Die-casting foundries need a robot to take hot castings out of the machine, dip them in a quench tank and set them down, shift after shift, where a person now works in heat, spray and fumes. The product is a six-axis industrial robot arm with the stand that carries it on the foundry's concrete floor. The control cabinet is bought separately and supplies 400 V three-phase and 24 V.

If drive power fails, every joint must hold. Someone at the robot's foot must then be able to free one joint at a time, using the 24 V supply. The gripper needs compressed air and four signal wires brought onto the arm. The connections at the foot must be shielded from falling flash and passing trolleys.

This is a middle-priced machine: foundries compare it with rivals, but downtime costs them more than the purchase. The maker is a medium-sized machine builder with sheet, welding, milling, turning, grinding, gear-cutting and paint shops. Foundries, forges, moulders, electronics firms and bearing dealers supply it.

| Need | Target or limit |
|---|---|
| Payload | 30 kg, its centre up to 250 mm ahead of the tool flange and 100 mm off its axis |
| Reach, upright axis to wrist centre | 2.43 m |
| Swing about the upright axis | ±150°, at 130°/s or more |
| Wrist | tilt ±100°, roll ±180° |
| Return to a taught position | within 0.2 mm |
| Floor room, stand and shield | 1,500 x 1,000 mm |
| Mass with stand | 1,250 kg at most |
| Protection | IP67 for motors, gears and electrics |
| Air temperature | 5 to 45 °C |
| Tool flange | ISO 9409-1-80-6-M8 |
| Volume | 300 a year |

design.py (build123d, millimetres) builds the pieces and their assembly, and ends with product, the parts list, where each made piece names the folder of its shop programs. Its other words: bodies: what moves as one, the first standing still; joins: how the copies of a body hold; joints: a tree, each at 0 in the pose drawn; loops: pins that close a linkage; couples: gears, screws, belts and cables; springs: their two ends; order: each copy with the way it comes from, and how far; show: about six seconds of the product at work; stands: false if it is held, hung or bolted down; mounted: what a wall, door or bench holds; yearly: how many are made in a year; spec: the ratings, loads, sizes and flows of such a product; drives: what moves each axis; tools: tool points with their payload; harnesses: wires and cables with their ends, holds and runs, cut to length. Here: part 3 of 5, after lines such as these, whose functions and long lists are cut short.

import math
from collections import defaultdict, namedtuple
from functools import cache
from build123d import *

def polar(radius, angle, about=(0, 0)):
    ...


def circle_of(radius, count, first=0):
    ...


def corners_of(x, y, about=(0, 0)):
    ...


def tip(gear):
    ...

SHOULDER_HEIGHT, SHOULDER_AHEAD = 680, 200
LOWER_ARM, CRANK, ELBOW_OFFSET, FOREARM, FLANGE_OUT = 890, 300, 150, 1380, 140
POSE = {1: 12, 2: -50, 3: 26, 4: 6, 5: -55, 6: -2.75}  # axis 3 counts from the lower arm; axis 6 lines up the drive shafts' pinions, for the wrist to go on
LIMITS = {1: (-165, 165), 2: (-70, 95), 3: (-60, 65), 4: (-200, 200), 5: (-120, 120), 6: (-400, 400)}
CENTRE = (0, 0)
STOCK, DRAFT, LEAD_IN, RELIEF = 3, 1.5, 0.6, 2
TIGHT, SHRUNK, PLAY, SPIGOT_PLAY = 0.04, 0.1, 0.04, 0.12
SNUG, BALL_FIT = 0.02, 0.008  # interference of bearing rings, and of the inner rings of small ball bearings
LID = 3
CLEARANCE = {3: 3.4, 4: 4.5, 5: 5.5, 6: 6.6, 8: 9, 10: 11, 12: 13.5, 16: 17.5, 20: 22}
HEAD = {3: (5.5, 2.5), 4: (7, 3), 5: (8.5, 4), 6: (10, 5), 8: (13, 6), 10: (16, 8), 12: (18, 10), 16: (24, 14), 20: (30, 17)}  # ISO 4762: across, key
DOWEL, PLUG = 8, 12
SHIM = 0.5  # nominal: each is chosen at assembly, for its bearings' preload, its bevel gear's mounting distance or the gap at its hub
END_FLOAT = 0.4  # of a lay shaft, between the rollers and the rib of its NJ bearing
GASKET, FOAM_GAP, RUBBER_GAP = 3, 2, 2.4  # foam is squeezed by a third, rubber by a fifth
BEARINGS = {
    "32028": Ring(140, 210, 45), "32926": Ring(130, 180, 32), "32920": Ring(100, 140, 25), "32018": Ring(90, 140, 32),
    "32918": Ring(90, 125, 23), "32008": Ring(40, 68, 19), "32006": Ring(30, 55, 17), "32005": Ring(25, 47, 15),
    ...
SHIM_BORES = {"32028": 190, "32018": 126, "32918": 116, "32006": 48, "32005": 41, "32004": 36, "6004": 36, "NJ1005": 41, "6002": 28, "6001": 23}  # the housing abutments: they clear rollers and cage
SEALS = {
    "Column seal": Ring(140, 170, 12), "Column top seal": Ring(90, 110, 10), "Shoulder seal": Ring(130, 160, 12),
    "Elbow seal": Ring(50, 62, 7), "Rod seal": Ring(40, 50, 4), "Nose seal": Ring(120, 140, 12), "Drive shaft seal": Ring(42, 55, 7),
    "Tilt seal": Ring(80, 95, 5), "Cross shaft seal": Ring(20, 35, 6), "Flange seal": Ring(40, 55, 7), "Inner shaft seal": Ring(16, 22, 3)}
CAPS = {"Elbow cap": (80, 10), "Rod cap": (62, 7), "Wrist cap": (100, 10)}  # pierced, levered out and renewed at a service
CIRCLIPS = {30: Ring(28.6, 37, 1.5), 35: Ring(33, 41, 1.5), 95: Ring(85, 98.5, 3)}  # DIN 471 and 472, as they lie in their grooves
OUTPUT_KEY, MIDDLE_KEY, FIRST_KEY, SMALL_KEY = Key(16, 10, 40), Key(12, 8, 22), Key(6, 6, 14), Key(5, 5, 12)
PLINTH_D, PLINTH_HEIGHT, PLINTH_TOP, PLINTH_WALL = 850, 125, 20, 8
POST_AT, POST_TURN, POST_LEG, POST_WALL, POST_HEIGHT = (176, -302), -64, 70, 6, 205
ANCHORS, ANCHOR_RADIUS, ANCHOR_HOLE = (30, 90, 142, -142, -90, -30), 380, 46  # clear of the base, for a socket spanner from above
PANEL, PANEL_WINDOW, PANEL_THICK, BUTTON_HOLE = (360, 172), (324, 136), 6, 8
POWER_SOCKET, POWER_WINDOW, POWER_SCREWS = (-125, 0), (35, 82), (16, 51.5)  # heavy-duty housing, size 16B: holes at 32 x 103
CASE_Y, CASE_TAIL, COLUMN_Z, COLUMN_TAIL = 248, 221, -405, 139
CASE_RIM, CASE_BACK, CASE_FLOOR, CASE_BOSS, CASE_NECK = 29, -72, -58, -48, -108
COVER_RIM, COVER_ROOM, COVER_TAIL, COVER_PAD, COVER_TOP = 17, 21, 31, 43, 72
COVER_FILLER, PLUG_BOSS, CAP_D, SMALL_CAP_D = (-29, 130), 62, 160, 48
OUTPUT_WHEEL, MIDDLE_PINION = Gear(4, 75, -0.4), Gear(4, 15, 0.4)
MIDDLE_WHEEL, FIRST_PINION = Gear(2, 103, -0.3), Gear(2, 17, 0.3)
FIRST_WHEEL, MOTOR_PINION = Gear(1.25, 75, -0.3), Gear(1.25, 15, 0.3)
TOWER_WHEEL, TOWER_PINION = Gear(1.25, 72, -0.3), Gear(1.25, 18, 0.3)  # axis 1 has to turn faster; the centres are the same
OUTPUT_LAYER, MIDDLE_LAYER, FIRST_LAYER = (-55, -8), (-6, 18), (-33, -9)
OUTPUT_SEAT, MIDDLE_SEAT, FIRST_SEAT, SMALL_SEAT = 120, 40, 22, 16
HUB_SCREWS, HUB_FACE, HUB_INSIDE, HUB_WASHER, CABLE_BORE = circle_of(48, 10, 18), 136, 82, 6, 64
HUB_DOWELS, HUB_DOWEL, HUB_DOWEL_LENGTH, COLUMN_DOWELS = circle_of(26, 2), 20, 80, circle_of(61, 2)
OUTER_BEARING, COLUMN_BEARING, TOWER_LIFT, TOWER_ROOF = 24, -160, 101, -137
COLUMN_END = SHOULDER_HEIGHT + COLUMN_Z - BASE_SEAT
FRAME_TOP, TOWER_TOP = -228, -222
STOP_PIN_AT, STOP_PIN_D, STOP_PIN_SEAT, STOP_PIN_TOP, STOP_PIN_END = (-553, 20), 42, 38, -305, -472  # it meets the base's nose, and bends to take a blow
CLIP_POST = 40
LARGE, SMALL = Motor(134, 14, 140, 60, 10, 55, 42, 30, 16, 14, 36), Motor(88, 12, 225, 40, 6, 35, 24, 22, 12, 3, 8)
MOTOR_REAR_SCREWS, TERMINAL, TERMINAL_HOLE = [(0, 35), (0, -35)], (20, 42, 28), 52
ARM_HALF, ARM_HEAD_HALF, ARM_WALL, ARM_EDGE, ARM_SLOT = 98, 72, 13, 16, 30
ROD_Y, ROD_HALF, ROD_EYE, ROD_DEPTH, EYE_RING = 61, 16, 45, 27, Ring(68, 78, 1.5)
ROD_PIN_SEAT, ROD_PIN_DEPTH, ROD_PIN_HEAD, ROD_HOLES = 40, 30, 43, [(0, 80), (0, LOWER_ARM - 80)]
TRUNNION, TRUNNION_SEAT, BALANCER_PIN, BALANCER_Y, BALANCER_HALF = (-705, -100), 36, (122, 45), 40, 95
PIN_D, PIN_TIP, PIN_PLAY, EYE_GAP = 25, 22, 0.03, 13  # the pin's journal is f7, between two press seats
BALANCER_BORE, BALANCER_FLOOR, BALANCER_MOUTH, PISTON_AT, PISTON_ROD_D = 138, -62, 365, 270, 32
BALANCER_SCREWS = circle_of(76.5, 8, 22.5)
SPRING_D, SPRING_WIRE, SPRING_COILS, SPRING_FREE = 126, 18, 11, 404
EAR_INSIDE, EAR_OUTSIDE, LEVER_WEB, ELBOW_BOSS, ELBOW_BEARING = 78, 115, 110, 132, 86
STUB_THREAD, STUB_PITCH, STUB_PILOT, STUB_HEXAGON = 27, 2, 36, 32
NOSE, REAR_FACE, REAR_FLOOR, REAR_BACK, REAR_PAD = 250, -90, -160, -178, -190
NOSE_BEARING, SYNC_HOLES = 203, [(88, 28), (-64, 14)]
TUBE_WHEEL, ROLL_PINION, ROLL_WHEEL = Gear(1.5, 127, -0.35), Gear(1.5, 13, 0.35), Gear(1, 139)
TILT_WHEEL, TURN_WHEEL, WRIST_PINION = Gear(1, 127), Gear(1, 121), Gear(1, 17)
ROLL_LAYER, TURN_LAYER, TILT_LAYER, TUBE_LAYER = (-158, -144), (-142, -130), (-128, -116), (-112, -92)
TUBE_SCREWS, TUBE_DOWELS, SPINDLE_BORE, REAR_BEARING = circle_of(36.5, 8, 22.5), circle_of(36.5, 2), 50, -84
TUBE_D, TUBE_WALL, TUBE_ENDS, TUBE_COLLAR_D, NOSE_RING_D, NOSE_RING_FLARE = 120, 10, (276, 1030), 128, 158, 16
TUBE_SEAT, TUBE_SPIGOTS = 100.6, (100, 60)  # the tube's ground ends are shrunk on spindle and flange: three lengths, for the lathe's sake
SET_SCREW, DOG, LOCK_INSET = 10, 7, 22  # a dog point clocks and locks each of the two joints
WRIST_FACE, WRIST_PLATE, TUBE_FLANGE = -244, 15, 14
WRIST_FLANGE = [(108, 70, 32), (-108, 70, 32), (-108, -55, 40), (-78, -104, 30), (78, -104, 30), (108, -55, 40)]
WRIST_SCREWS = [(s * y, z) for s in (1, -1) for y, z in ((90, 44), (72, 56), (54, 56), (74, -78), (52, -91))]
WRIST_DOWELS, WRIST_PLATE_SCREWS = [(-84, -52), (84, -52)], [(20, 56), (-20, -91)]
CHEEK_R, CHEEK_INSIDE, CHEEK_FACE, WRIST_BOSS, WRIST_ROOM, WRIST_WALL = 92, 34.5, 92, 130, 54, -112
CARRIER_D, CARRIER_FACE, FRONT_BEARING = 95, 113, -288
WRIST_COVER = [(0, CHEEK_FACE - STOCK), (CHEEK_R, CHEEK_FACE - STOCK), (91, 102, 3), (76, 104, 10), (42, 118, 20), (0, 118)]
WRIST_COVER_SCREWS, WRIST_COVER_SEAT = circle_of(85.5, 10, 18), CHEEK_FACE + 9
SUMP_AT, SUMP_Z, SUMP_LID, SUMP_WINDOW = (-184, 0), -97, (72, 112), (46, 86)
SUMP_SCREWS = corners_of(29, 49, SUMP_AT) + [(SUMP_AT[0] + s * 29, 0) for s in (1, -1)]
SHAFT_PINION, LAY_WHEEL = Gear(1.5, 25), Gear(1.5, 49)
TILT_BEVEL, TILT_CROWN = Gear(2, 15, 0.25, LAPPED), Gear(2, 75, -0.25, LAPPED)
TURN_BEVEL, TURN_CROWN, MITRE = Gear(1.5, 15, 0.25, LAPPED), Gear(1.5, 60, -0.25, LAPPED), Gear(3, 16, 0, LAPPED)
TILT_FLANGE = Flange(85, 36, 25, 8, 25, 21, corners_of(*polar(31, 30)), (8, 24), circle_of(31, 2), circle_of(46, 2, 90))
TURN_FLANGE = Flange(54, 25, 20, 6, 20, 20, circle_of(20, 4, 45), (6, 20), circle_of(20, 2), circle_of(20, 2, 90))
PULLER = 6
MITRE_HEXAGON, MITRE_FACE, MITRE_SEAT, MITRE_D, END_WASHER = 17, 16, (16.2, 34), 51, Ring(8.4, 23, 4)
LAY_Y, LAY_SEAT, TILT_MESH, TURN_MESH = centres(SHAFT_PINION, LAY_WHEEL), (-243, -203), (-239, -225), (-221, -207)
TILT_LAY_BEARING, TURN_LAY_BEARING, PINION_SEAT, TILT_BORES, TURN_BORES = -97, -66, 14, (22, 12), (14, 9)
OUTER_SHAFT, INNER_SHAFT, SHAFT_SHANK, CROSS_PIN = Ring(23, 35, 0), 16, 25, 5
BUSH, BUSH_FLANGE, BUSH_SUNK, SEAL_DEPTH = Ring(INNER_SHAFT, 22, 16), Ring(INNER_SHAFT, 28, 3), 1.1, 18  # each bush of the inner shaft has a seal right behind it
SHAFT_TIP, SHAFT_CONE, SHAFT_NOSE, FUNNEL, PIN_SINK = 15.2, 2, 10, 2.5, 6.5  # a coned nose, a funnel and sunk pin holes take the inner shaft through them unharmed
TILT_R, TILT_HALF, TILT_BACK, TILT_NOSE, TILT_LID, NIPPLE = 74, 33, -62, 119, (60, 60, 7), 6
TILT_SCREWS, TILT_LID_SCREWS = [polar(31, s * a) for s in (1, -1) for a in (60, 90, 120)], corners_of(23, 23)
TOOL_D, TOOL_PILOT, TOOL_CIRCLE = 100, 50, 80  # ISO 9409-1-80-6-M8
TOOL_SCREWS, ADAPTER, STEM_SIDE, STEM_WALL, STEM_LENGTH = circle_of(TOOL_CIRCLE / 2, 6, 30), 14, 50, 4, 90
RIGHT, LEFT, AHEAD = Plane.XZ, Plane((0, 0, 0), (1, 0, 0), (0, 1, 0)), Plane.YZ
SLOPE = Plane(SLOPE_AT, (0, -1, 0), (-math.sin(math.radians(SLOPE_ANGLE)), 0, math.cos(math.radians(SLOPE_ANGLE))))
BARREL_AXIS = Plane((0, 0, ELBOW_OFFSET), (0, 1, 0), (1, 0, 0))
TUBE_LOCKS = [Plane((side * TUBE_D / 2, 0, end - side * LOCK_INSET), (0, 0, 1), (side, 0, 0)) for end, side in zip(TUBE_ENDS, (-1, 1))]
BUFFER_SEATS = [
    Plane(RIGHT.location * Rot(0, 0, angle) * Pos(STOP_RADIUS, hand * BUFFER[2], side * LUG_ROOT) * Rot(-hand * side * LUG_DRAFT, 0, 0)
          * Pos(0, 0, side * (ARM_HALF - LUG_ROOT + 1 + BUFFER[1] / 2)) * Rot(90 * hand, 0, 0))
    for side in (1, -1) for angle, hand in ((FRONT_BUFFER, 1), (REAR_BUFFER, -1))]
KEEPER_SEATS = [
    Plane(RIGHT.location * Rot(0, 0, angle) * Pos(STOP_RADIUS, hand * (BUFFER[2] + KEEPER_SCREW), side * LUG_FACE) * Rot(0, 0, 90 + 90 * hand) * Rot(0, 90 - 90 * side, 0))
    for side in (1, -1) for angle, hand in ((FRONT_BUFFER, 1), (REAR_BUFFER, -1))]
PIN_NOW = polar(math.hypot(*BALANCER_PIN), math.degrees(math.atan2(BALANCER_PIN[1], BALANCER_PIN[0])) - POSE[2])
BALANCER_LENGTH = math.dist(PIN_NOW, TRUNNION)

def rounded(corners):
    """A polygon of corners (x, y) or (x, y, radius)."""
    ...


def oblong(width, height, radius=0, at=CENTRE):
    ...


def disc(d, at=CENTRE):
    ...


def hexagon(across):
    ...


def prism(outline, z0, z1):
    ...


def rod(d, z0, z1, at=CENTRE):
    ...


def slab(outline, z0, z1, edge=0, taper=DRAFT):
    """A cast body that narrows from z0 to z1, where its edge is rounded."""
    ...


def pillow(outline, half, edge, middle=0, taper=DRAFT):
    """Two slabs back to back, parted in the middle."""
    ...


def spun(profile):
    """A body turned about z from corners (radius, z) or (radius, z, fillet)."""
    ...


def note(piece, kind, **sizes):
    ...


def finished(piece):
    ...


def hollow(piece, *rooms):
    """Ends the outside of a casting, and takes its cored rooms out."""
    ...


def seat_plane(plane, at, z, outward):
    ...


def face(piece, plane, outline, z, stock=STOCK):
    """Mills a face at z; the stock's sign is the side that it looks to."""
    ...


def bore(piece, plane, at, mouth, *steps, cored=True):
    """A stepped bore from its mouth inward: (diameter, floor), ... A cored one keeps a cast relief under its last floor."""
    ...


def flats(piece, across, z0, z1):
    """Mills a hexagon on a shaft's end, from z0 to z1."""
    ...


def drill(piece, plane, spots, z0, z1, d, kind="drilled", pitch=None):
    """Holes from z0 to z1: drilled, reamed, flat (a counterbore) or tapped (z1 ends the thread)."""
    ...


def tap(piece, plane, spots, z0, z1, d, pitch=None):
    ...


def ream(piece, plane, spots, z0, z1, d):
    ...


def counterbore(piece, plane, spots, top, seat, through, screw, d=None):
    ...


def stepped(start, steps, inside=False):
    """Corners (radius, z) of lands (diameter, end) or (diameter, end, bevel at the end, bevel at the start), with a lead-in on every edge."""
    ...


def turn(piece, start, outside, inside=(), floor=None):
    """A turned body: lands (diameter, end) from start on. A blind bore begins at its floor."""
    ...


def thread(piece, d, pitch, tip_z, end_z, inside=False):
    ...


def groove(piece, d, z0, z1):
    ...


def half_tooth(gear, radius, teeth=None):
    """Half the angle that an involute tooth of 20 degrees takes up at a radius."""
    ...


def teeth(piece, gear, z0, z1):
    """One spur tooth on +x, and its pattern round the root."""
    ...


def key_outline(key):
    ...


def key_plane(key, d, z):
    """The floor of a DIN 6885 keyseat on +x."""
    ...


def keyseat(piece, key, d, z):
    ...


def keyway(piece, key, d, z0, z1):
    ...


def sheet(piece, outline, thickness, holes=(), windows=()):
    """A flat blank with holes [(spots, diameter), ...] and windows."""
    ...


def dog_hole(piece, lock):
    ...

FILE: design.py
def make_wrist_plate():
    with BuildPart() as p:
        sheet(p, rounded(WRIST_FLANGE), WRIST_PLATE, [([CENTRE], 44)])
        for side in (1, -1):
            bore(p, Plane.XY, (side * LAY_Y, 0), WRIST_PLATE, (28 - SNUG, WRIST_PLATE - 8 - SHIM), (23, WRIST_PLATE - 10), cored=False)
        drill(p, Plane.XY, WRIST_SCREWS, WRIST_PLATE, 0, CLEARANCE[8])
        ream(p, Plane.XY, WRIST_DOWELS, WRIST_PLATE, -1, DOWEL)
        counterbore(p, Plane.XY, WRIST_PLATE_SCREWS, 0, 6, WRIST_PLATE, 5)
    return finished(p)


def make_wrist_cover():
    with BuildPart() as p:
        add(spun(WRIST_COVER))
        add(slab(disc(166), CHEEK_FACE - STOCK, CHEEK_FACE - 6 - STOCK))
        hollow(p)
        face(p, Plane.XY, disc(168), CHEEK_FACE - 6, -STOCK)
        note(p, "journal", plane=seat_plane(Plane.XY, CENTRE, CHEEK_FACE - 6, -1), d=158 - SPIGOT_PLAY, depth=6, rough=2 * CHEEK_R)
        add(rod(200, 0, CHEEK_FACE) - rod(158 - SPIGOT_PLAY, 0, CHEEK_FACE), mode=Mode.SUBTRACT)
        bore(p, Plane.XY, CENTRE, CHEEK_FACE - 6, (55 - SNUG, 107 + SHIM))
        counterbore(p, Plane.XY, WRIST_COVER_SCREWS, 106, WRIST_COVER_SEAT, CHEEK_FACE, 5, 12)
    return finished(p)


def make_sump_gasket():
    with BuildPart() as p:
        sheet(p, oblong(*SUMP_LID, 8, SUMP_AT), GASKET, [(SUMP_SCREWS, CLEARANCE[4])], [oblong(*SUMP_WINDOW, 8, SUMP_AT)])
    return finished(p)


def make_sump_lid():
    with BuildPart() as p:
        sheet(p, oblong(*SUMP_LID, 8, SUMP_AT), LID, [(SUMP_SCREWS, CLEARANCE[4])])
    return finished(p)


def make_tilt_body():
    with BuildPart() as p:
        add(RIGHT * pillow(disc(2 * TILT_R), TILT_HALF - 2, 4))
        add(prism(rounded([(TILT_BACK - STOCK, 0), (TILT_BACK - 2, 40), (-90, 40), (-90, -40), (TILT_BACK - 2, -40)]), -60, 60), mode=Mode.SUBTRACT)
        add(RIGHT * pillow(disc(84), TILT_HALF + STOCK, 0))
        add(AHEAD * spun([(0, 50), (31, 50), (33, 95, 10), (41, 112, 4), (41, TILT_NOSE + 2), (0, TILT_NOSE + STOCK)]))
        hollow(p, AHEAD * rod(38, 44, 94))
        face(p, AHEAD, disc(110), TILT_BACK, -STOCK)
        face(p, AHEAD, disc(90), TILT_NOSE)
        for side in (1, -1):
            face(p, RIGHT, disc(86), side * TILT_HALF, side * STOCK)
        bore(p, AHEAD, CENTRE, TILT_BACK, (MITRE_D + 1, 33.5), (47 - SNUG, 49 + SHIM))
        bore(p, AHEAD, CENTRE, TILT_NOSE, (55 - SNUG, 92 - SHIM))
        bore(p, RIGHT, CENTRE, TILT_HALF, (58 - SNUG, TILT_HALF - 7), (MITRE_D + 0.5, 2), cored=False)
        bore(p, LEFT, CENTRE, TILT_HALF, (40, TILT_HALF - 4), (36, 14), cored=False)
        tap(p, LEFT, TILT_SCREWS, TILT_HALF, TILT_HALF - 12, 8)
        tap(p, AHEAD, TILT_LID_SCREWS, TILT_BACK, TILT_BACK + 10, 4)
    return finished(p)


def make_tilt_gasket():
    with BuildPart() as p:
        sheet(p, oblong(*TILT_LID), GASKET, [(TILT_LID_SCREWS, CLEARANCE[4]), ([CENTRE], MITRE_D)])
    return finished(p)


def make_tilt_lid():
    with BuildPart() as p:
        sheet(p, oblong(*TILT_LID), LID, [(TILT_LID_SCREWS, CLEARANCE[4])])
        ream(p, Plane.XY, [CENTRE], LID, -1, NIPPLE)
    return finished(p)


# ======== Gears and shafts
def keyed_wheel(gear, lands, layer, seat, key):
    start, end = lands[0], lands[-1][1]
    with BuildPart() as p:
        turn(p, start, lands[1:], [(seat, end)])
        keyway(p, key, seat, start, end)
        teeth(p, gear, *layer)
    return finished(p)


def plain_wheel(gear, layer, seat, key):
    return keyed_wheel(gear, [layer[0], (tip(gear), layer[1])], layer, seat, key)


def make_output_wheel():
    """It is shrunk on, which carries the torque; the key times it."""
    return plain_wheel(OUTPUT_WHEEL, OUTPUT_LAYER, OUTPUT_SEAT, OUTPUT_KEY)


def make_middle_wheel():
    return plain_wheel(MIDDLE_WHEEL, MIDDLE_LAYER, MIDDLE_SEAT, MIDDLE_KEY)


def make_first_wheel():
    return plain_wheel(FIRST_WHEEL, FIRST_LAYER, FIRST_SEAT, FIRST_KEY)


def make_tower_wheel():
    return plain_wheel(TOWER_WHEEL, FIRST_LAYER, FIRST_SEAT, FIRST_KEY)


def make_roll_wheel():
    return plain_wheel(ROLL_WHEEL, ROLL_LAYER, SMALL_SEAT, SMALL_KEY)


def make_lay_wheel():
    return keyed_wheel(LAY_WHEEL, [LAY_SEAT[0], (28, TILT_MESH[0]), (tip(LAY_WHEEL), TILT_MESH[1]), (28, LAY_SEAT[1])], TILT_MESH, SMALL_SEAT, SMALL_KEY)


def make_shoulder_shaft():
    end = HUB_FACE - CASE_Y
    with BuildPart() as p:
        turn(p, end, [(130 + SNUG, CASE_FLOOR), (142, OUTPUT_LAYER[0]), (OUTPUT_SEAT + SHRUNK, OUTPUT_LAYER[1]), (102, OUTER_BEARING), (90 + SNUG, OUTER_BEARING + 32)])
        keyseat(p, OUTPUT_KEY, OUTPUT_SEAT, sum(OUTPUT_LAYER) / 2)
        tap(p, Plane.XY, HUB_SCREWS, end, end + 24, 16)
        ream(p, Plane.XY, HUB_DOWELS, end, HUB_INSIDE + HUB_DOWEL_LENGTH + 1 - CASE_Y, HUB_DOWEL)
    return finished(p)


def make_column_shaft():
    top = COLUMN_Z - FRAME_TOP + 1
    with BuildPart() as p:
        turn(p, top, [(90 + SNUG, COLUMN_BEARING + 32), (102, OUTPUT_LAYER[0]), (OUTPUT_SEAT + SHRUNK, OUTPUT_LAYER[1]), (147, OUTER_BEARING), (140 + SNUG, COLUMN_END - 8), (140 - SPIGOT_PLAY, COLUMN_END)], [(CABLE_BORE, COLUMN_END)])
        keyseat(p, OUTPUT_KEY, OUTPUT_SEAT, sum(OUTPUT_LAYER) / 2)
        tap(p, Plane.XY, HUB_SCREWS, COLUMN_END, COLUMN_END - 24, 16)
        ream(p, Plane.XY, COLUMN_DOWELS, COLUMN_END, COLUMN_END - 12, DOWEL)
    return finished(p)


def make_hub_washer():
    with BuildPart() as p:
        sheet(p, disc(150), HUB_WASHER, [(HUB_SCREWS, CLEARANCE[16]), ([CENTRE], CABLE_BORE + 2)])
    return finished(p)


def make_middle_shaft():
    low, high = OUTPUT_LAYER[0] - 1, OUTPUT_LAYER[1] + 1
    with BuildPart() as p:
        turn(p, CASE_FLOOR - 17, [(30 + SNUG, CASE_FLOOR), (36, low), (tip(MIDDLE_PINION), high), (46, MIDDLE_LAYER[0]), (MIDDLE_SEAT + 2 * TIGHT, MIDDLE_LAYER[1]), (36, COVER_ROOM), (30 + SNUG, COVER_ROOM + 17)])
        keyseat(p, MIDDLE_KEY, MIDDLE_SEAT, sum(MIDDLE_LAYER) / 2)
        teeth(p, MIDDLE_PINION, low, high)
    return finished(p)


def make_first_shaft(lift=0, boss=CASE_BOSS):
    low, high, shoulder = MIDDLE_LAYER[0] - 1, MIDDLE_LAYER[1] + 1, COVER_ROOM - END_FLOAT
    with BuildPart() as p:
        turn(p, boss - 12, [(17 + SNUG, boss), (21, FIRST_LAYER[0] - lift), (FIRST_SEAT + TIGHT, FIRST_LAYER[1] - lift), (28, low), (tip(FIRST_PINION), high), (22, shoulder), (17 + SNUG, shoulder + 12)])
        keyseat(p, FIRST_KEY, FIRST_SEAT, sum(FIRST_LAYER) / 2 - lift)
        teeth(p, FIRST_PINION, low, high)
    return finished(p)


def make_tower_shaft():
    return make_first_shaft(TOWER_LIFT, TOWER_ROOF)


def shank_pinion(gear, motor, low, high):
    """A pinion whose shank is chilled and shrunk into the motor's hollow shaft, which spares the motor's bearings."""
    neck = math.floor(tip(gear) - 4.5 * gear.module)
    with BuildPart() as p:
        turn(p, low, [(tip(gear), high), *[(neck, -motor.nose)] * (neck > motor.shank), (motor.shank + SNUG, 2 * motor.shank - motor.nose)])
        teeth(p, gear, low, high)
    return finished(p)


def make_motor_pinion():
    return shank_pinion(MOTOR_PINION, LARGE, FIRST_LAYER[0] - 1 - COVER_PAD, FIRST_LAYER[1] + 1 - COVER_PAD)


def make_tower_pinion():
    low, high = (COLUMN_Z + TOWER_LIFT - TOWER_TOP - z for z in FIRST_LAYER[::-1])
    return shank_pinion(TOWER_PINION, LARGE, low - 1, high + 1)


def make_short_pinion():
    return shank_pinion(WRIST_PINION, SMALL, REAR_PAD - TURN_LAYER[1], REAR_PAD - ROLL_LAYER[0])


def make_long_pinion():
    return shank_pinion(WRIST_PINION, SMALL, REAR_PAD - TILT_LAYER[1] - 1, REAR_PAD - TILT_LAYER[0] + 1)


def make_roll_shaft():
    shoulder = REAR_FACE - END_FLOAT
    with BuildPart() as p:
        turn(p, REAR_FLOOR - 10, [(12 + BALL_FIT, REAR_FLOOR), (SMALL_SEAT + TIGHT, ROLL_LAYER[1]), (tip(ROLL_PINION), TUBE_LAYER[1]), (21, shoulder), (15 + SNUG, shoulder + 11)])
        keyseat(p, SMALL_KEY, SMALL_SEAT, sum(ROLL_LAYER) / 2 - 1)
        teeth(p, ROLL_PINION, ROLL_LAYER[1], shoulder)
    return finished(p)


def make_tube_spindle():
    end = TUBE_ENDS[0] + TUBE_SPIGOTS[0]
    with BuildPart() as p:
        turn(p, REAR_FACE, [(90 + SNUG, REAR_FACE + 26), (94, NOSE_BEARING - 2), (100 + SNUG, NOSE_BEARING + 25), (110, NOSE_BEARING + 30), (TUBE_D, TUBE_ENDS[0], LEAD_IN, 2), (TUBE_SEAT + SHRUNK, end, 2)],
             [(55 - SNUG, REAR_BEARING + 10), (SPINDLE_BORE, end)])
        tap(p, Plane.XY, TUBE_SCREWS, REAR_FACE, REAR_FACE + 17, 8)
        ream(p, Plane.XY, TUBE_DOWELS, REAR_FACE, REAR_FACE + 11, 6)
        dog_hole(p, TUBE_LOCKS[0])
    return finished(p)


def make_nose_ring():
    """It flares the tube into the housing's nose, and shields the seal there."""
    with BuildPart() as p:
        turn(p, NOSE + 2, [(NOSE_RING_D, TUBE_ENDS[0], NOSE_RING_FLARE)], [(TUBE_D - 2 * TIGHT, TUBE_ENDS[0])])
    return finished(p)

def make_tube_wheel():
    """Its spigot centres it in the spindle, and shuts in the bearing that locates the drive shafts; its seal keeps the oil out of the tube."""
    (low, high), seal = TUBE_LAYER, SEALS["Drive shaft seal"]
    with BuildPart() as p:
        turn(p, low, [(tip(TUBE_WHEEL), high), (99, REAR_FACE), (55 - PLAY, REAR_BEARING)], [(89, low + 10), (seal.outside, low + 10 + seal.width), (48, REAR_BEARING)])
        ream(p, Plane.XY, TUBE_DOWELS, low + 10, REAR_FACE + 1, 6)
        drill(p, Plane.XY, TUBE_SCREWS, low + 10, REAR_FACE, CLEARANCE[8])
        teeth(p, TUBE_WHEEL, low, high)
    return finished(p)


OUTER_SHAFT_ENDS, INNER_SHAFT_ENDS = (REAR_BEARING + 16, FOREARM + FRONT_BEARING), (ROLL_LAYER[0] + 2, FOREARM + TURN_MESH[1] + 14)
OUTER_PINS, INNER_PINS = (OUTER_SHAFT_ENDS[0] + 10, OUTER_SHAFT_ENDS[1] - 10), (INNER_SHAFT_ENDS[0] + 7, INNER_SHAFT_ENDS[1] - 7)
INNER_TIP = INNER_SHAFT_ENDS[1] + SHAFT_NOSE
INNER_CONE = [(INNER_SHAFT / 2, INNER_TIP - SHAFT_CONE), (SHAFT_TIP / 2, INNER_TIP)]


def shank_pin_holes(piece, z):
    for side in (1, -1):
        ream(piece, AHEAD, [(0, z)], side * OUTER_SHAFT.outside / 2, side * 6, CROSS_PIN)


def make_tilt_wheel():
    (low, high), ring, end = TILT_LAYER, BEARINGS["61907"], OUTER_SHAFT_ENDS[0] + 28
    with BuildPart() as p:
        turn(p, low, [(tip(TILT_WHEEL), high), (SEALS["Drive shaft seal"].bore, REAR_BEARING, 1.5), (ring.bore + BALL_FIT, OUTER_SHAFT_ENDS[0]), (SHAFT_SHANK - BALL_FIT, end)],
             [(BUSH_FLANGE.outside + 1, low + BUSH_SUNK), (BUSH.outside, low + SEAL_DEPTH), (INNER_SHAFT + 1, end)])
        groove(p, CIRCLIPS[35].bore, REAR_BEARING + ring.width, REAR_BEARING + ring.width + 1.6)
        shank_pin_holes(p, OUTER_PINS[0])
        drill(p, Plane.XY, TUBE_SCREWS, low, high, 16)  # the tube wheel's screws go in through these
        teeth(p, TILT_WHEEL, low, high)
    return finished(p)


def make_tilt_pinion():
    (low, high), ring, start = TILT_MESH, BEARINGS["NA4907"], FRONT_BEARING - 28
    with BuildPart() as p:
        turn(p, start, [(SHAFT_SHANK + TIGHT, FRONT_BEARING), (ring.bore + SNUG, FRONT_BEARING + ring.width), (SEALS["Drive shaft seal"].bore, low - 19, 1), (tip(SHAFT_PINION), high)],
             [(INNER_SHAFT + 1, high - SEAL_DEPTH, LEAD_IN, FUNNEL), (BUSH.outside, high - BUSH_SUNK), (BUSH_FLANGE.outside + 1, high)])
        groove(p, 33, low - 19, low)  # the hob runs out
        shank_pin_holes(p, OUTER_PINS[1] - FOREARM)
        teeth(p, SHAFT_PINION, low, high)
    return finished(p)


def make_turn_wheel():
    low, high = TURN_LAYER
    with BuildPart() as p:
        turn(p, INNER_SHAFT_ENDS[0], [(28, low), (tip(TURN_WHEEL), high)], [(INNER_SHAFT + PLAY, high)])
        ream(p, AHEAD, [(0, INNER_PINS[0])], 14, -15, CROSS_PIN)
        teeth(p, TURN_WHEEL, low, high)
    return finished(p)


def make_turn_pinion():
    low, high = TURN_MESH
    end = INNER_SHAFT_ENDS[1] - FOREARM
    with BuildPart() as p:
        turn(p, low, [(tip(SHAFT_PINION), high), (28, end)], [(INNER_SHAFT + PLAY, end)])
        ream(p, AHEAD, [(0, INNER_PINS[1] - FOREARM)], 14, -15, CROSS_PIN)
        teeth(p, SHAFT_PINION, low, high)
    return finished(p)


def make_outer_drive_shaft():
    rear, front = OUTER_SHAFT_ENDS
    with BuildPart() as p:
        with BuildSketch(Plane.XY.offset(rear)):
            Circle(OUTER_SHAFT.outside / 2)
            Circle(OUTER_SHAFT.bore / 2, mode=Mode.SUBTRACT)
        extrude(amount=front - rear)
        for end, inward, pin in zip(OUTER_SHAFT_ENDS, (1, -1), OUTER_PINS):
            ream(p, Plane.XY, [CENTRE], end, end + inward * 30, SHAFT_SHANK)
            shank_pin_holes(p, pin)
    return finished(p)


def make_inner_drive_shaft():
    rear, radius = INNER_SHAFT_ENDS[0], INNER_SHAFT / 2
    with BuildPart() as p:
        add(spun([(0, rear), (radius, rear), *INNER_CONE, (0, INNER_TIP)]))
        ream(p, AHEAD, [(0, z) for z in INNER_PINS], radius, -radius - 1, CROSS_PIN)
        with Locations(*(seat_plane(AHEAD, (0, INNER_PINS[1]), side * radius, side) for side in (1, -1))):
            CounterSinkHole(CROSS_PIN / 2 - 0.1, PIN_SINK / 2, 2, 90)
        ream(p, Plane.XY, [CENTRE], INNER_TIP, INNER_TIP - DOWEL - 1, DOWEL)
    return finished(p)


def make_shaft_nose():  # it carries on the inner shaft's ground cone, as the shaft is too long for the lathe
    outline = stepped(-DOWEL, [(DOWEL + TIGHT, 0, 0)]) + [(SHAFT_TIP / 2 + 0.1, 0), (SHAFT_TIP / 2 + 0.1, 1), (5, SHAFT_NOSE)]
    with BuildPart() as p:
        revolve(Plane.XZ * rounded([(0, -DOWEL), *outline, (0, SHAFT_NOSE)]), Axis.Z)
        note(p, "turned", outer=outline, inner=[], blind=False)
    return finished(p)


def lay_shaft(bearing, shoulder, pinion, seat, pilot):
    """The bevel pinion's hub is keyed next to the bearing; a pilot runs on under its teeth."""
    ring, end = BEARINGS[bearing], -bevel_front(*pinion)
    with BuildPart() as p:
        turn(p, WRIST_FACE - 8, [(12 + BALL_FIT, WRIST_FACE), (SMALL_SEAT + TIGHT, LAY_SEAT[1]), (ring.bore + 5, shoulder - ring.width), (ring.bore + BALL_FIT, shoulder), (seat + TIGHT, shoulder + PINION_SEAT), (pilot + SNUG, end)])
        keyseat(p, SMALL_KEY, SMALL_SEAT, sum(LAY_SEAT) / 2)
        keyseat(p, SMALL_KEY, seat, shoulder + PINION_SEAT / 2)
    return finished(p)


def make_tilt_lay_shaft():
    return lay_shaft("NJ1005", TILT_LAY_BEARING, (TILT_BEVEL, TILT_CROWN), *TILT_BORES)


def make_turn_lay_shaft():
    return lay_shaft("6002", TURN_LAY_BEARING, (TURN_BEVEL, TURN_CROWN), *TURN_BORES)


def crown_flange(piece, flange, z, depth):
    tap(piece, Plane.XY, flange.screws, z, z - depth, flange.screw)
    ream(piece, Plane.XY, flange.dowels, z, z - depth + 2, flange.dowel[0])


def make_tilt_trunnion():
    top = LAY_Y + bevel_front(TILT_CROWN, TILT_BEVEL) - SHIM
    with BuildPart() as p:
        turn(p, TILT_HALF - 3, [(40 - PLAY, TILT_HALF), (80 + SNUG, 50), (TILT_FLANGE.d, top), (TILT_FLANGE.spigot - SNUG, 90), (30 + SNUG, 107)])
        counterbore(p, Plane.XY, TILT_SCREWS, top, 43, TILT_HALF, 8)
        crown_flange(p, TILT_FLANGE, top, 16)
    return finished(p)


def crown_shim(flange):
    with BuildPart() as p:
        sheet(p, disc(flange.d - 1), SHIM, [([CENTRE], flange.spigot + 1), (flange.screws, CLEARANCE[flange.screw]), (flange.dowels, flange.dowel[0] + 0.3)])
    return finished(p)


def make_tilt_crown_shim():
    return crown_shim(TILT_FLANGE)


def make_turn_crown_shim():
    return crown_shim(TURN_FLANGE)


def mitre_seat(piece):
    """A hexagon, onto which the end screw draws the mitre gear tight."""
    flats(piece, MITRE_HEXAGON + SNUG, *MITRE_SEAT)
    tap(piece, Plane.XY, [CENTRE], MITRE_SEAT[0], MITRE_SEAT[1] + 0.5, 8)


def make_cross_shaft():
    top = LAY_Y + bevel_front(TURN_CROWN, TURN_BEVEL) - SHIM
    with BuildPart() as p:
        turn(p, MITRE_SEAT[0], [(20 + BALL_FIT, WRIST_ROOM), (26, WRIST_ROOM + 1), (TURN_FLANGE.d, top), (TURN_FLANGE.spigot - SNUG, 88), (20 + BALL_FIT, 103)])
        mitre_seat(p)
        crown_flange(p, TURN_FLANGE, top, 11)
    return finished(p)


def make_tool_flange():
    back = TILT_NOSE + 2
    with BuildPart() as p:
        turn(p, MITRE_SEAT[0], [(20, MITRE_SEAT[1]), (25 + SNUG, 52), (28, 91), (30 + SNUG, 109), (37, 110), (40, back), (TOOL_D, FLANGE_OUT)], [(TOOL_PILOT, FLANGE_OUT)], floor=FLANGE_OUT - 6)
        mitre_seat(p)
        tap(p, Plane.XY, TOOL_SCREWS, FLANGE_OUT, back - 3, 8)  # ISO 9409-1-80-6-M8
        ream(p, Plane.XY, [(TOOL_CIRCLE / 2, 0)], FLANGE_OUT, FLANGE_OUT - 10, DOWEL)
    return finished(p)


def make_tool_adapter():
    with BuildPart() as p:
        turn(p, -5, [(TOOL_PILOT - PLAY, 0), (TOOL_D, ADAPTER)])
        counterbore(p, Plane.XY, TOOL_SCREWS, ADAPTER, ADAPTER - 8.5, 0, 8)
    return finished(p)


def make_tool_stem():
    with BuildPart() as p:
        with BuildSketch():
            RectangleRounded(STEM_SIDE, STEM_SIDE, 2 * STEM_WALL)
            offset(amount=-STEM_WALL, mode=Mode.SUBTRACT)
        extrude(amount=STEM_LENGTH)
    return finished(p)


# ======== Pins, caps and the balancer's inside
def cap(d, thickness):
    with BuildPart() as p:
        turn(p, 0, [(d + SHRUNK, thickness)])
    return finished(p)


def make_gear_cap():
    return cap(CAP_D, 6)


def make_small_cap():
    return cap(SMALL_CAP_D, 6)


def make_bearing_carrier():  # a light fit under a circlip; it is drawn out by its thread
    with BuildPart() as p:
        turn(p, 0, [(CARRIER_D + BALL_FIT, 25)], [(36, 10 - SHIM), (42 - SNUG, 25)], floor=8)
        tap(p, Plane.XY, [CENTRE], 0, 11, 8)
    return finished(p)


def make_stop_pin():
    with BuildPart() as p:
        turn(p, STOP_PIN_END, [(STOP_PIN_D, STOP_PIN_TOP), (STOP_PIN_SEAT - SPIGOT_PLAY, FRAME_TOP - 2)])
        tap(p, Plane.XY, [CENTRE], FRAME_TOP - 2, FRAME_TOP - 18, 8)
    return finished(p)


def make_stub_shaft():
    """Tightened by its hexagon to 600 N m. The bearing's cone is a light fit with no shoulder, so the two lock nuts set the preload and centre the arm."""
    seat, thread_end, end = ARM_HEAD_HALF + 1, ELBOW_BEARING + 30, ELBOW_BEARING + 43
    with BuildPart() as p:
        turn(p, ARM_SLOT + 1, [(STUB_THREAD, 59), (STUB_PILOT - BALL_FIT, seat), (50, ELBOW_BEARING - 2), (40 + BALL_FIT, thread_end), (37.5, end)])
        thread(p, STUB_THREAD, STUB_PITCH, ARM_SLOT + 1, 54)
        thread(p, 40, 1.5, thread_end, ELBOW_BEARING + 16)
        groove(p, STUB_THREAD - 3, 54, 59)
        flats(p, STUB_HEXAGON, end, thread_end)
    return finished(p)


def make_rod_pin():
    """Pressed through its lever from outside, up to its head; z counts from the middle of the tie rod."""
    with BuildPart() as p:
        turn(p, -14, [(30 + SNUG, ROD_HALF - 5), (ROD_PIN_SEAT + TIGHT, EAR_INSIDE + ROD_PIN_DEPTH - ROD_Y), (ROD_PIN_HEAD, LEVER_WEB - ROD_Y)])
        groove(p, CIRCLIPS[30].bore, -10.6, -9)
    return finished(p)


def make_balancer_pin():
    """Only its tip and its journal pass through the bush."""
    with BuildPart() as p:
        turn(p, 8, [(PIN_TIP + TIGHT, BALANCER_Y - EYE_GAP + 1), (PIN_D - PIN_PLAY, BALANCER_Y + EYE_GAP, LEAD_IN, 1), (PIN_D + TIGHT, ARM_HALF)])
        tap(p, Plane.XY, [CENTRE], ARM_HALF, ARM_HALF - 18, 10)  # for a puller
    return finished(p)


def make_trunnion_pin():
    with BuildPart() as p:
        turn(p, 73, [(TRUNNION_SEAT + TIGHT, BALANCER_HALF - 1), (47.8, BALANCER_HALF + 1), (40, BALANCER_HALF + 2), (35 + SNUG, BALANCER_HALF + 21)])
    return finished(p)


def make_balancer_cap():
    with BuildPart() as p:
        turn(p, -5, [(BALANCER_BORE - 0.1, 0), (168, 16, 7), (60, 26, 3)], [(PISTON_ROD_D + 4, 26)])
        counterbore(p, Plane.XY, BALANCER_SCREWS, 16, 6, 0, 6)
    return finished(p)


def make_piston():
    with BuildPart() as p:
        turn(p, -14, [(SPRING_D - 2 * SPRING_WIRE - 2, 0), (BALANCER_BORE - 0.2, 26)], [(25, 26)])
        drill(p, Plane.XY, circle_of(30, 2), 26, -14, 8)  # the air passes
    return finished(p)


def make_piston_rod():
    shoulder = BALANCER_LENGTH - PISTON_AT - 70
    with BuildPart() as p:
        turn(p, 4, [(25 + TIGHT, 26), (PISTON_ROD_D - PLAY, shoulder), (24, shoulder + 28)])
        thread(p, 24, 2, shoulder + 28, shoulder + 4)
        groove(p, 21, shoulder, shoulder + 4)
    return finished(p)


def make_balancer_spring():
    with BuildPart() as p:
        with BuildSketch():
            Circle(SPRING_D / 2)
            Circle(SPRING_D / 2 - SPRING_WIRE, mode=Mode.SUBTRACT)
        extrude(amount=PISTON_AT - BALANCER_FLOOR)
    return finished(p)


# ======== Bought parts, at their nominal sizes and without rollers, contacts or spools
def make_ring(bore_d, outside, width, edge=0.3):
    with BuildPart() as p:
        Cylinder(outside / 2, width, align=(Align.CENTER, Align.CENTER, Align.MIN))
        if bore_d:
            Hole(bore_d / 2)
        if edge:
            chamfer(p.edges().filter_by(GeomType.CIRCLE), edge)
    return p.part


def make_race(size, outer):
    ring = BEARINGS[size]
    track = ring.bore + {"NA": 0.35, "22": 0.5}.get(size[:2], 0.32) * (ring.outside - ring.bore)
    if size[:2] != "22":
        return make_ring(track + 0.1, ring.outside, ring.width, 0.5) if outer else make_ring(ring.bore, track, ring.width, 0.5)
    whole = make_ring(*ring, 0.5)
    with BuildPart() as p:  # a spherical bearing
        add(whole)
        with Locations((0, 0, ring.width / 2)):
            Sphere(track / 2 + 0.05 * outer, mode=Mode.SUBTRACT if outer else Mode.INTERSECT)
    return p.part


def make_shim(size):
    return make_ring(SHIM_BORES[size], BEARINGS[size].outside - 0.2, SHIM, 0)


def make_seal(name):
    lip, rim, width = SEALS[name].bore / 2, SEALS[name].outside / 2, SEALS[name].width
    with BuildPart() as p:
        add(spun([(lip, 0.2 * width), (lip + 1.5, 0.2 * width), (lip + 2, width - 1.5), (rim - 1.5, width - 1.5), (rim - 1.5, 0), (rim, 0), (rim, width), (lip + 0.5, width), (lip, 0.4 * width)]))
    return p.part


def make_sealing_cap(name):
    d, height = CAPS[name]
    with BuildPart() as p:
        add(spun([(0, height - 1.5), (d / 2 - 2, height - 1.5), (d / 2 - 2, 0), (d / 2, 0), (d / 2, height, 0.8), (0, height)]))
    return p.part


def make_circlip(size):
    ring = CIRCLIPS[size]
    with BuildPart() as p:
        extrude(disc(ring.outside) - disc(ring.bore) - oblong(size, size / 6, at=(size / 2, 0)), ring.width)
    return p.part


def make_friction_shim(d, *holes):
    with BuildPart() as p:
        sheet(p, disc(d), SHIM, [(HUB_SCREWS, CLEARANCE[16]), *holes])
    return p.part


def make_socket_plug():
    with BuildPart() as p:
        add(rod(PLUG, -9, 0))
        add(prism(hexagon(6), -5, 0), mode=Mode.SUBTRACT)
    return p.part


def make_breather_plug():
    with BuildPart() as p:
        add(spun([(2, -10), (PLUG / 2, -10), (PLUG / 2, 0), (11.5, 0), (11.5, 2), (5.5, 2), (5.5, 17), (7, 17), (7, 24, 2), (0, 24), (0, 20), (2, 20)]))
        add(prism(hexagon(19) - disc(4), 2, 10))
        add(AHEAD * rod(2, -6, 6, (0, 15)), mode=Mode.SUBTRACT)
    return p.part


def make_grease_nipple():
    with BuildPart() as p:
        add(spun([(0, -5), ((NIPPLE + SHRUNK) / 2, -5), ((NIPPLE + SHRUNK) / 2, 0), (4, 0), (4, 1.5), (2.5, 1.5), (1, 0), (0, 0)]))
    return p.part


def make_set_screw():
    with BuildPart() as p:
        add([rod(SET_SCREW, -9.5, 0), rod(DOG, -12, -9.5)])
        add(prism(hexagon(5), -4, 0), mode=Mode.SUBTRACT)
    return p.part


def make_cable_bush():
    """It keeps the twisting harness off the hub's screw heads and the mouth of the column"""
    seat = (CABLE_BORE + SHRUNK) / 2
    with BuildPart() as p:
        add(spun([(27, -22, 5), (35, -22, 2), (35, 0), (seat, 0), (seat, 30, 1), (27, 30, 3)]))
    return p.part


def make_blanking_plug():
    with BuildPart() as p:
        add([rod(ANCHOR_HOLE + SHRUNK, -9, 0), rod(ANCHOR_HOLE + 4, 0, 0.8)])
        add(rod(ANCHOR_HOLE - 3, -9, -1), mode=Mode.SUBTRACT)
    return p.part


def make_screw(d, length, height=None):
    (across, key), height = HEAD[d], height or d
    with BuildPart() as p:
        add(spun([(0, -length), (d / 2 - 0.6, -length), (d / 2, 0.6 - length), (d / 2, 0), (across / 2, 0), (across / 2, 0.9 * height), (across / 2 - 0.09 * d, height), (0, height)]))
        add(prism(hexagon(key), 0.45 * height, height), mode=Mode.SUBTRACT)
    return p.part


def make_nut(d, across, height):
    with BuildPart() as p:
        extrude(hexagon(across), height)
        Hole(d / 2)
    return p.part


def make_lock_nut():
    with BuildPart() as p:
        add(spun([(20, 0), (24, 0), (29, 2), (29, 9), (20, 9)]))
        with PolarLocations(29, 4):
            Box(5, 6, 20, mode=Mode.SUBTRACT)
    return p.part


def make_key(key):
    with BuildPart() as p:
        extrude(key_outline(key), key.height)
    return p.part


def make_fitting(d, length, across, height, passage=0):
    """A plug, gland or socket: its thread points down from a hexagon."""
    with BuildPart() as p:
        extrude(hexagon(across), 6)
        add([rod(d, -length, 0), rod(across - 3, 6, height)])
        if passage:
            Hole(passage / 2)
    return p.part


def make_flanged_bush():
    with BuildPart() as p:
        add([rod(BUSH.outside, BUSH_FLANGE.width - BUSH.width, 0), rod(BUSH_FLANGE.outside, 0, BUSH_FLANGE.width)])
        Hole((INNER_SHAFT + 2 * PLAY) / 2)
    return p.part


def make_rod_end():
    with BuildPart() as p:
        add([RIGHT * rod(48, -11.5, 11.5), prism(oblong(30, 22), -44, -10), rod(34, -70, -42)])
        add([RIGHT * rod(28, -12, 12), rod(24, -70, -40.5)], mode=Mode.SUBTRACT)
    return p.part


def make_button_cap():
    with BuildPart() as p:
        add(spun([(0, -2.3), (BUTTON_HOLE / 2 + 0.4, -2.3), (BUTTON_HOLE / 2 + 0.4, 0), (6, 0), (6, 2, 1.5), (0, 2)]))
    return p.part


def make_earth_stud():
    with BuildPart() as p:
        with BuildSketch(Plane.XY.offset(1)):
            RegularPolygon(5, 6, major_radius=False)
        extrude(amount=5)
        add([rod(6, 0, 14), rod(11, 1, 1.7)])
    return p.part


def make_earth_screw():
    with BuildPart() as p:
        add([rod(6, -10, 1), rod(11, 1, 1.7), prism(hexagon(10), 1.7, 5.7)])
    return p.part


def make_clip_post():
    with BuildPart() as p:
        add([prism(hexagon(13), 0, CLIP_POST), rod(6, -9, 0)])
        add(rod(6, CLIP_POST - 12, CLIP_POST), mode=Mode.SUBTRACT)
    return p.part


def clip_eye(d):
    """Where the cable lies in a clip, from its screw."""
    return Vector(d / 2 + 9, 0, d / 2 + 2)


def make_clip(d):
    with BuildPart() as p:
        extrude(oblong(clip_eye(d).X + 7, 14, at=(clip_eye(d).X / 2 - 3.5, 0)), 2)
        Hole(CLEARANCE[6] / 2)
        add(Pos(clip_eye(d)) * (RIGHT * rod(d + 3.8, -7, 7)))
        add(Pos(clip_eye(d)) * (RIGHT * rod(d, -7, 7)), mode=Mode.SUBTRACT)
    return p.part


def make_power_socket():
    with BuildPart() as p:
        extrude(oblong(43, 113, 4), 4)
        with Locations(*corners_of(*POWER_SCREWS)):
            Hole(CLEARANCE[4] / 2)
        add([prism(oblong(43, 93, 5), 4, 28), prism(oblong(34, 70, 2), -10, 0)])
        add(prism(oblong(36, 85, 3), 15, 28) - prism(oblong(29, 72, 2), 15, 28), mode=Mode.SUBTRACT)
    return p.part


def make_valve():
    with BuildPart() as p:
        extrude(oblong(70, 30, 2), 22)
        add(prism(oblong(24, 22, 2, (-47, 0)), 9, 22))
        with GridLocations(50, 0, 2, 1):
            Hole(CLEARANCE[5] / 2)
    return p.part


def toe_share(gear, mate):
    """How far along the cone the teeth begin: a mitre gear's take up a third of it."""
    return 0.67 if gear == mate else 0.74


def bevel_front(gear, mate):
    """From the cones' apex to a bevel gear's front face."""
    return MITRE_FACE if gear == mate else round(toe_share(gear, mate) * gear.module * mate.teeth / 2 - 0.7)


def heel(gear, mate, modules, scale=1):
    """(radius, z) on a bevel gear's back cone, so many modules over the middle of its teeth; the apex is the origin."""
    cone, height = math.atan2(gear.teeth, mate.teeth), modules + gear.shift
    return scale * gear.module * (gear.teeth / 2 + height * math.cos(cone)), scale * gear.module * (mate.teeth / 2 - height * math.sin(cone))


def bevel_blank(gear, mate, hub, bores):
    """Its hub and its bores are lands (diameter, end) toward +z."""
    share, front = toe_share(gear, mate), bevel_front(gear, mate)
    toe, back = heel(gear, mate, -1.5, share), heel(gear, mate, -0.6 if gear == mate else -2)
    lands = [c for (d, end), start in zip(hub, [back[1]] + [end for _, end in hub]) for c in ((d / 2, start), (d / 2, end))]
    return spun([(toe[0] - 0.6, front), toe, heel(gear, mate, 1, share), heel(gear, mate, 1), back, *lands, *stepped(front, bores, True)[::-1]])


def bevel_gaps(gear, mate):
    """The spaces between straight, spherical involute teeth of 20 degrees."""
    cone, pressure = math.atan2(gear.teeth, mate.teeth), math.radians(20)
    base, length = math.asin(math.sin(cone) * math.cos(pressure)), gear.module * math.hypot(gear.teeth, mate.teeth) / 2
    root, over = (math.atan2(*heel(gear, mate, modules)) for modules in (-1.25, 1.2))
    foot, half_gap = max(root, base), 180 / gear.teeth - half_tooth(gear, gear.module * gear.teeth / 2)

    def involute(slope):
        slope = max(slope, base)
        return math.degrees(math.acos(math.cos(slope) / math.cos(base)) / math.sin(base) - math.acos(math.tan(base) / math.tan(slope)))

    def flank(slope, side, scale):
        ray = Vector(*polar(math.sin(slope), side * (half_gap - involute(cone) + involute(slope))), math.cos(slope))
        return ray * (scale * length / ray.dot(Vector(math.sin(cone), 0, math.cos(cone))))

    def section(scale):
        left, right = ([flank(foot + (over - foot) * (k / 6) ** 1.5, side, scale) for k in range(7)] for side in (1, -1))
        floor = [right[0], *[flank(root, side, scale) for side in (-1, 1) if root < base], left[0]]
        return Wire([Edge.make_spline(left), Edge.make_line(left[-1], right[-1]), Edge.make_spline(right[::-1]), *map(Edge.make_line, floor, floor[1:])])

    gap = Solid.make_loft([section(toe_share(gear, mate) - 0.06), section(1.01)], True)
    return [Rot(0, 0, 360 * (k + 0.5) / gear.teeth) * gap for k in range(gear.teeth)]


def make_mitre_gear():
    with BuildPart() as p:
        add(bevel_blank(MITRE, MITRE, [(45, 33), (30, MITRE_SEAT[1])], [(MITRE_HEXAGON - 2, MITRE_SEAT[1])]))
        add(rod(MITRE_D, 0, MITRE_SEAT[1] + 1), mode=Mode.INTERSECT)
        add(prism(hexagon(MITRE_HEXAGON), 0, MITRE_SEAT[1]), mode=Mode.SUBTRACT)
        add(bevel_gaps(MITRE, MITRE), mode=Mode.SUBTRACT)
    return p.part


def make_bevel_pinion(gear, mate, seat, pilot, hub):
    """pilot: the smaller bore under its teeth."""
    end = hub[-1][1]
    floor = end - PINION_SEAT - 0.5
    with BuildPart() as p:
        add(bevel_blank(gear, mate, hub, [(pilot, floor), (seat, end)]))
        keyway(p, SMALL_KEY, seat, floor, end)
        add(bevel_gaps(gear, mate), mode=Mode.SUBTRACT)
    return p.part


def make_bevel_wheel(gear, mate, rim, flange):
    with BuildPart() as p:
        add(bevel_blank(gear, mate, [(rim, flange.back)], [(flange.spigot, flange.back)]))
        for spots, d, floor in ((flange.screws, CLEARANCE[flange.screw], 0), (flange.screws, HEAD[flange.screw][0] + 1.5, flange.seat), (flange.dowels, flange.dowel[0], 0), (flange.pullers, PULLER, 0)):
            add([rod(d, floor, flange.back + 1, at) for at in spots], mode=Mode.SUBTRACT)
        add(bevel_gaps(gear, mate), mode=Mode.SUBTRACT)
    return p.part


def motor_bays(motor):
    """Where the winding, the brake and the resolver lie along a motor"""
    return [(round(a * motor.length), round(b * motor.length)) for a, b in ((0.13, 0.62), (0.64, 0.8), (0.82, 0.9))]


def make_motor_case(motor):
    side, bays = motor.side, motor_bays(motor)
    notch, seam = HEAD[motor.screw][0] + 3, motor.length - 24
    with BuildPart() as p:
        extrude(Pos(0, 0, motor.flange) * oblong(side - 6, side - 6, side / 6), motor.length - motor.flange)
        if motor is LARGE:
            add(rod(side + 3, 0, motor.length), mode=Mode.INTERSECT)
            for turned in (45, 135, 225, 315):  # the tie bolts lie in slots
                add(Rot(0, 0, turned) * prism(oblong(16, 14, 3, (side / 2 + 2, 0)), seam - 26, motor.length - 6), mode=Mode.SUBTRACT)
                add([Rot(0, 0, turned) * rod(d, seam - 26, top, (side / 2 - 3.5, 0)) for d, top in ((6, motor.length - 6), (9, seam - 20))])
        else:
            add([prism(oblong(notch + 10, notch + 10, 4, at), 0, motor.length - 45) for at in corners_of(motor.spread + 5, motor.spread + 5)], mode=Mode.SUBTRACT)
            add([rod(notch, 0, motor.length, at) for at in corners_of(motor.spread, motor.spread)], mode=Mode.SUBTRACT)
            for at in corners_of(motor.spread - 6, motor.spread - 6):  # the end shield's screws
                add(rod(9, seam - 21, motor.length, at), mode=Mode.SUBTRACT)
                add(rod(7, seam - 21, seam - 17, at) - Pos(*at) * prism(hexagon(3), seam - 19.5, seam))
        add(prism(oblong(side, side) - oblong(side - 7.2, side - 7.2, side / 6), seam, seam + 1), mode=Mode.SUBTRACT)  # the end shield's seam
        add(RIGHT * prism(oblong(32, 50, 2, (0, seam - 45)), side / 2 - 4, side / 2 - 2.5))  # the rating plate
        add([prism(oblong(side, side, side / 9), 0, motor.flange), rod(motor.spigot - PLAY, -5, 0)])
        add(prism(oblong(*TERMINAL[:2], 2, (-2, 0)), motor.length, motor.length + TERMINAL[2]))
        add([rod(side - 18, bays[0][0], bays[2][1]), rod(motor.nose_d + 0.1, -5, motor.length - 4)], mode=Mode.SUBTRACT)
        add([rod(CLEARANCE[motor.screw], 0, motor.flange, at) for at in corners_of(motor.spread, motor.spread)], mode=Mode.SUBTRACT)
        add([rod(5, motor.length - 11, motor.length, at) for at in MOTOR_REAR_SCREWS], mode=Mode.SUBTRACT)
    return p.part


def make_motor_rotor(motor):
    winding, _, resolver = motor_bays(motor)
    with BuildPart() as p:
        add([rod(motor.nose_d, -motor.nose, motor.length - 5), rod(motor.side / 2, winding[0] + 0.05, winding[1]), rod(motor.nose_d + 8, resolver[0], resolver[1] - 0.05)])
        add(rod(motor.shank, -motor.nose, 2 * motor.shank - motor.nose + 2), mode=Mode.SUBTRACT)
    return p.part


def make_motor_part(motor, bay):
    """0: the wound stator, 1: the brake, 2: the resolver."""
    with BuildPart() as p:
        add(rod(motor.side - 18, *motor_bays(motor)[bay]))
        add(rod((motor.side / 2 + 2, motor.nose_d + 1, motor.nose_d + 9)[bay], 0, motor.length), mode=Mode.SUBTRACT)
    return p.part


# ======== Where the links stand
def on(plane, at=CENTRE, z=0, turned=0, over=False):
    """A place on a plane or in a link's frame; over: upside down."""
    return (plane if isinstance(plane, Location) else plane.location) * Pos(*at, z) * Rot(0, 0, turned) * Rot(180 * over, 0, 0)


def point(place, *xyz):
    return list((place * Pos(*(xyz or (0, 0, 0)))).position)


def way(place, *xyz):
    return list(Vector(point(place, *(xyz or (0, 0, 1)))) - place.position)


FLOOR = Location()
BASE = Pos(0, 0, PLINTH_HEIGHT)
FRAME = BASE * Rot(0, 0, POSE[1]) * Pos(SHOULDER_AHEAD, 0, SHOULDER_HEIGHT)
ARM = FRAME * Rot(0, POSE[2], 0)
PARALLEL = ARM * Rot(0, POSE[3], 0)
HOUSING = ARM * Pos(0, 0, LOWER_ARM) * Rot(0, POSE[3], 0)
REAR = HOUSING * on(BARREL_AXIS)
WRIST = HOUSING * Pos(FOREARM, 0, ELBOW_OFFSET) * Rot(POSE[4], 0, 0)
FRONT = WRIST * on(AHEAD)
TUBE = on(FRONT, z=-FOREARM)
TILT = WRIST * Rot(0, POSE[5], 0)
TIE_ROD = PARALLEL * Pos(-CRANK, -ROD_Y, 0) * Rot(0, -POSE[3], 0) * on(RIGHT)
UPPER_EYE = on(TIE_ROD, (0, LOWER_ARM))
BALANCER = FRAME * Pos(TRUNNION[0], BALANCER_Y, TRUNNION[1]) * Rot(0, math.degrees(math.atan2(PIN_NOW[0] - TRUNNION[0], PIN_NOW[1] - TRUNNION[1])), 0)
PLATE, POST = BASE * on(SLOPE, z=FOAM_GAP), on(BASE, POST_AT, 0, POST_TURN)
COLUMN_TOP = on(FRAME, (-SHOULDER_AHEAD, 0), FRAME_TOP)
UP, DOWN, OUT = (0, 0, 1), (0, 0, -1), (1, 0, 0)

# ======== Assembly: each copy's place, body, joins and step
# Every thread is set with thread locker, which also seals it. Liquid sealant lies under the gear covers, caps, motors,
# connection boxes, the tube wheel, the base's floor and the wrist's joint faces. Neither is listed as a join, nor is the oil drawn
PLACES, BODIES, JOINS, JOINTS, COUPLES, LOOPS, ORDER = defaultdict(list), defaultdict(list, base=[]), [], [], [], [], []
MOTORS, HOLDS = {}, {}


def copy(piece, body, place, **joins):
    PLACES[piece].append(place)
    name = f"{piece}-{len(PLACES[piece])}"
    BODIES[body].append(name)
    JOINS.extend([name, other, how] for how, other in joins.items())
    return name


def step(steps, names, place, side=UP, travel=60):
    steps.append({"put": names, "from": way(place, *side), "travel": travel} if steps else {"put": names})


def fit(steps, piece, body, place, side=UP, travel=60, **joins):
    name = copy(piece, body, place, **joins)
    step(steps, [name], place, side, travel)
    return name


def fit_all(steps, piece, body, places, side=UP, travel=60, **joins):
    names = [copy(piece, body, place, **joins) for place in places]
    step(steps, names, places[0], side, travel)
    return names


def mount(steps, name, group, place, side=UP, travel=200):
    """Puts a group that was built aside."""
    ORDER.append({"group": name, "steps": group})
    step(steps, ["@" + name], place, side, travel)


def detour(steps, *moves):
    """The last step's way in has corners: its moves, from the place outward."""
    steps[-1] = {"put": steps[-1]["put"], "path": list(moves)}


def screws(steps, body, place, spots, z, d, length, over=False):
    return fit_all(steps, f"Screw M{d}x{length}", body, [on(place, at, z, over=over) for at in spots], UP, length + 5)


def sealed_lid(steps, name, body, rim, spots, gap):
    fit(steps, f"{name} gasket", body, rim)
    fit(steps, f"{name} lid", body, on(rim, z=gap))
    screws(steps, body, rim, spots, gap + LID, 4, 12)


def bearing(steps, size, place, side, inner, outer, travel=60, end_float=0):
    """inner, outer: (body, the copy that the ring is pressed on or in). The inner ring stands back by the end float."""
    # A roller bearing's outer ring goes into its housing beforehand; both rings are put in one step
    rings = (("inner", on(place, z=-end_float), *inner), ("outer", place, *outer))
    step(steps, [copy(f"Bearing {size} {ring}", body, at, press=seat) for ring, at, body, seat in rings], place, side, travel)


def shim(steps, size, body, place, side=UP, travel=60):
    """Behind the outer ring of the bearing that stands at place."""
    fit(steps, f"Shim {size}", body, on(place, z=BEARINGS[size].width), side, travel)


def key_in(steps, key, body, place, d, z):
    return fit(steps, "Key {}x{}x{}".format(*key), body, place * on(key_plane(key, d, z)), UP, 20)


def hinge(name, parent, place, body=None, **more):
    JOINTS.append({"name": name, "type": "hinge", "on": parent, "moves": body or name, "at": point(place), "axis": way(place), **more})


def main_axis(number, parent, body, place, **more):
    hinge(f"axis {number}", parent, place, body, range=[limit - POSE[number] for limit in LIMITS[number]], **more)


def couple(follower, driver, ratio, *between):
    COUPLES.append({"follows": follower, "drive": driver, "ratio": ratio, "between": list(between)})


def loop(first, second, place):
    LOOPS.append({"between": [first, second], "at": point(place), "axis": way(place)})


def in_mesh(gear, at, turned, mate, mate_at):
    """How far the mate is turned when its teeth stand in the gear's gaps."""
    line = math.degrees(math.atan2(mate_at[1] - at[1], mate_at[0] - at[0]))
    return line + 180 + (180 + (line - turned) * gear.teeth) / mate.teeth

def bevel_mate(gear, place, mate, mate_place):
    """The mate's place, turned about its axis until two bevel gears with one apex mesh."""
    def bearing_of(a, b):
        return math.degrees(math.atan2(Vector(way(b)).dot(Vector(way(a, 0, 1, 0))), Vector(way(b)).dot(Vector(way(a, *OUT)))))
    return on(mate_place, turned=bearing_of(mate_place, place) + (180 + bearing_of(place, mate_place) * gear.teeth) / mate.teeth)


def motor(steps, axis, size, body, place, turned, pinion):
    name, rotor, unit = "Large motor" if size is LARGE else "Small motor", f"rotor {axis}", []
    parts = [copy(f"{name} {part}", body, place) for part in ("case", "stator", "brake", "resolver")] + [copy(f"{name} rotor", rotor, place)]
    step(unit, parts, place)
    pinion = fit(unit, pinion, rotor, on(place, turned=turned), DOWN, press=parts[-1])
    mount(steps, f"motor {axis}", unit, place, UP, 100)
    screws(steps, body, place, corners_of(size.spread, size.spread), size.flange, size.screw, 25)
    hinge(rotor, body, place)
    MOTORS[axis] = {"case": parts[0], "rotor": parts[-1], "place": place, "size": size}
    return pinion


def clip(steps, name, d, body, place, *way_out):
    HOLDS[name] = {"by": fit(steps, f"Cable clip {d}", body, place), "at": point(place, *clip_eye(d)), "along": way(place, 0, 1, 0)}
    detour(steps, way(place, 0, 0, 12), *way_out)
    screws(steps, body, place, [CENTRE], 2, 6, 10)
    detour(steps, way(place, 0, 0, 12), *way_out)


def gland(steps, name, piece, body, place):
    HOLDS[name] = {"by": fit(steps, piece, body, place, UP, 20), "at": point(place, 0, 0, 10), "along": way(place)}


main_axis(1, "base", "frame", on(BASE, z=SHOULDER_HEIGHT + COLUMN_Z))
main_axis(2, "frame", "lower arm", FRAME * on(LEFT), after={"axis 3": 40 - POSE[3]})
main_axis(3, "lower arm", "arm housing", HOUSING * on(LEFT), after={"axis 2": 30 - POSE[2]})
for axis, links, seat in ((4, ("arm housing", "forearm"), REAR), (5, ("forearm", "tilt"), WRIST * on(LEFT)), (6, ("tilt", "flange"), on(TILT * on(AHEAD), z=70))):
    main_axis(axis, *links, seat, after={f"axis {other}": 0 for other in POSE if other != axis})  # geared together: the other drives hold their axes
hinge("parallel arm", "frame", FRAME * on(RIGHT, z=CASE_Y))
hinge("tie rod", "parallel arm", TIE_ROD)
loop("tie rod", "arm housing", UPPER_EYE)
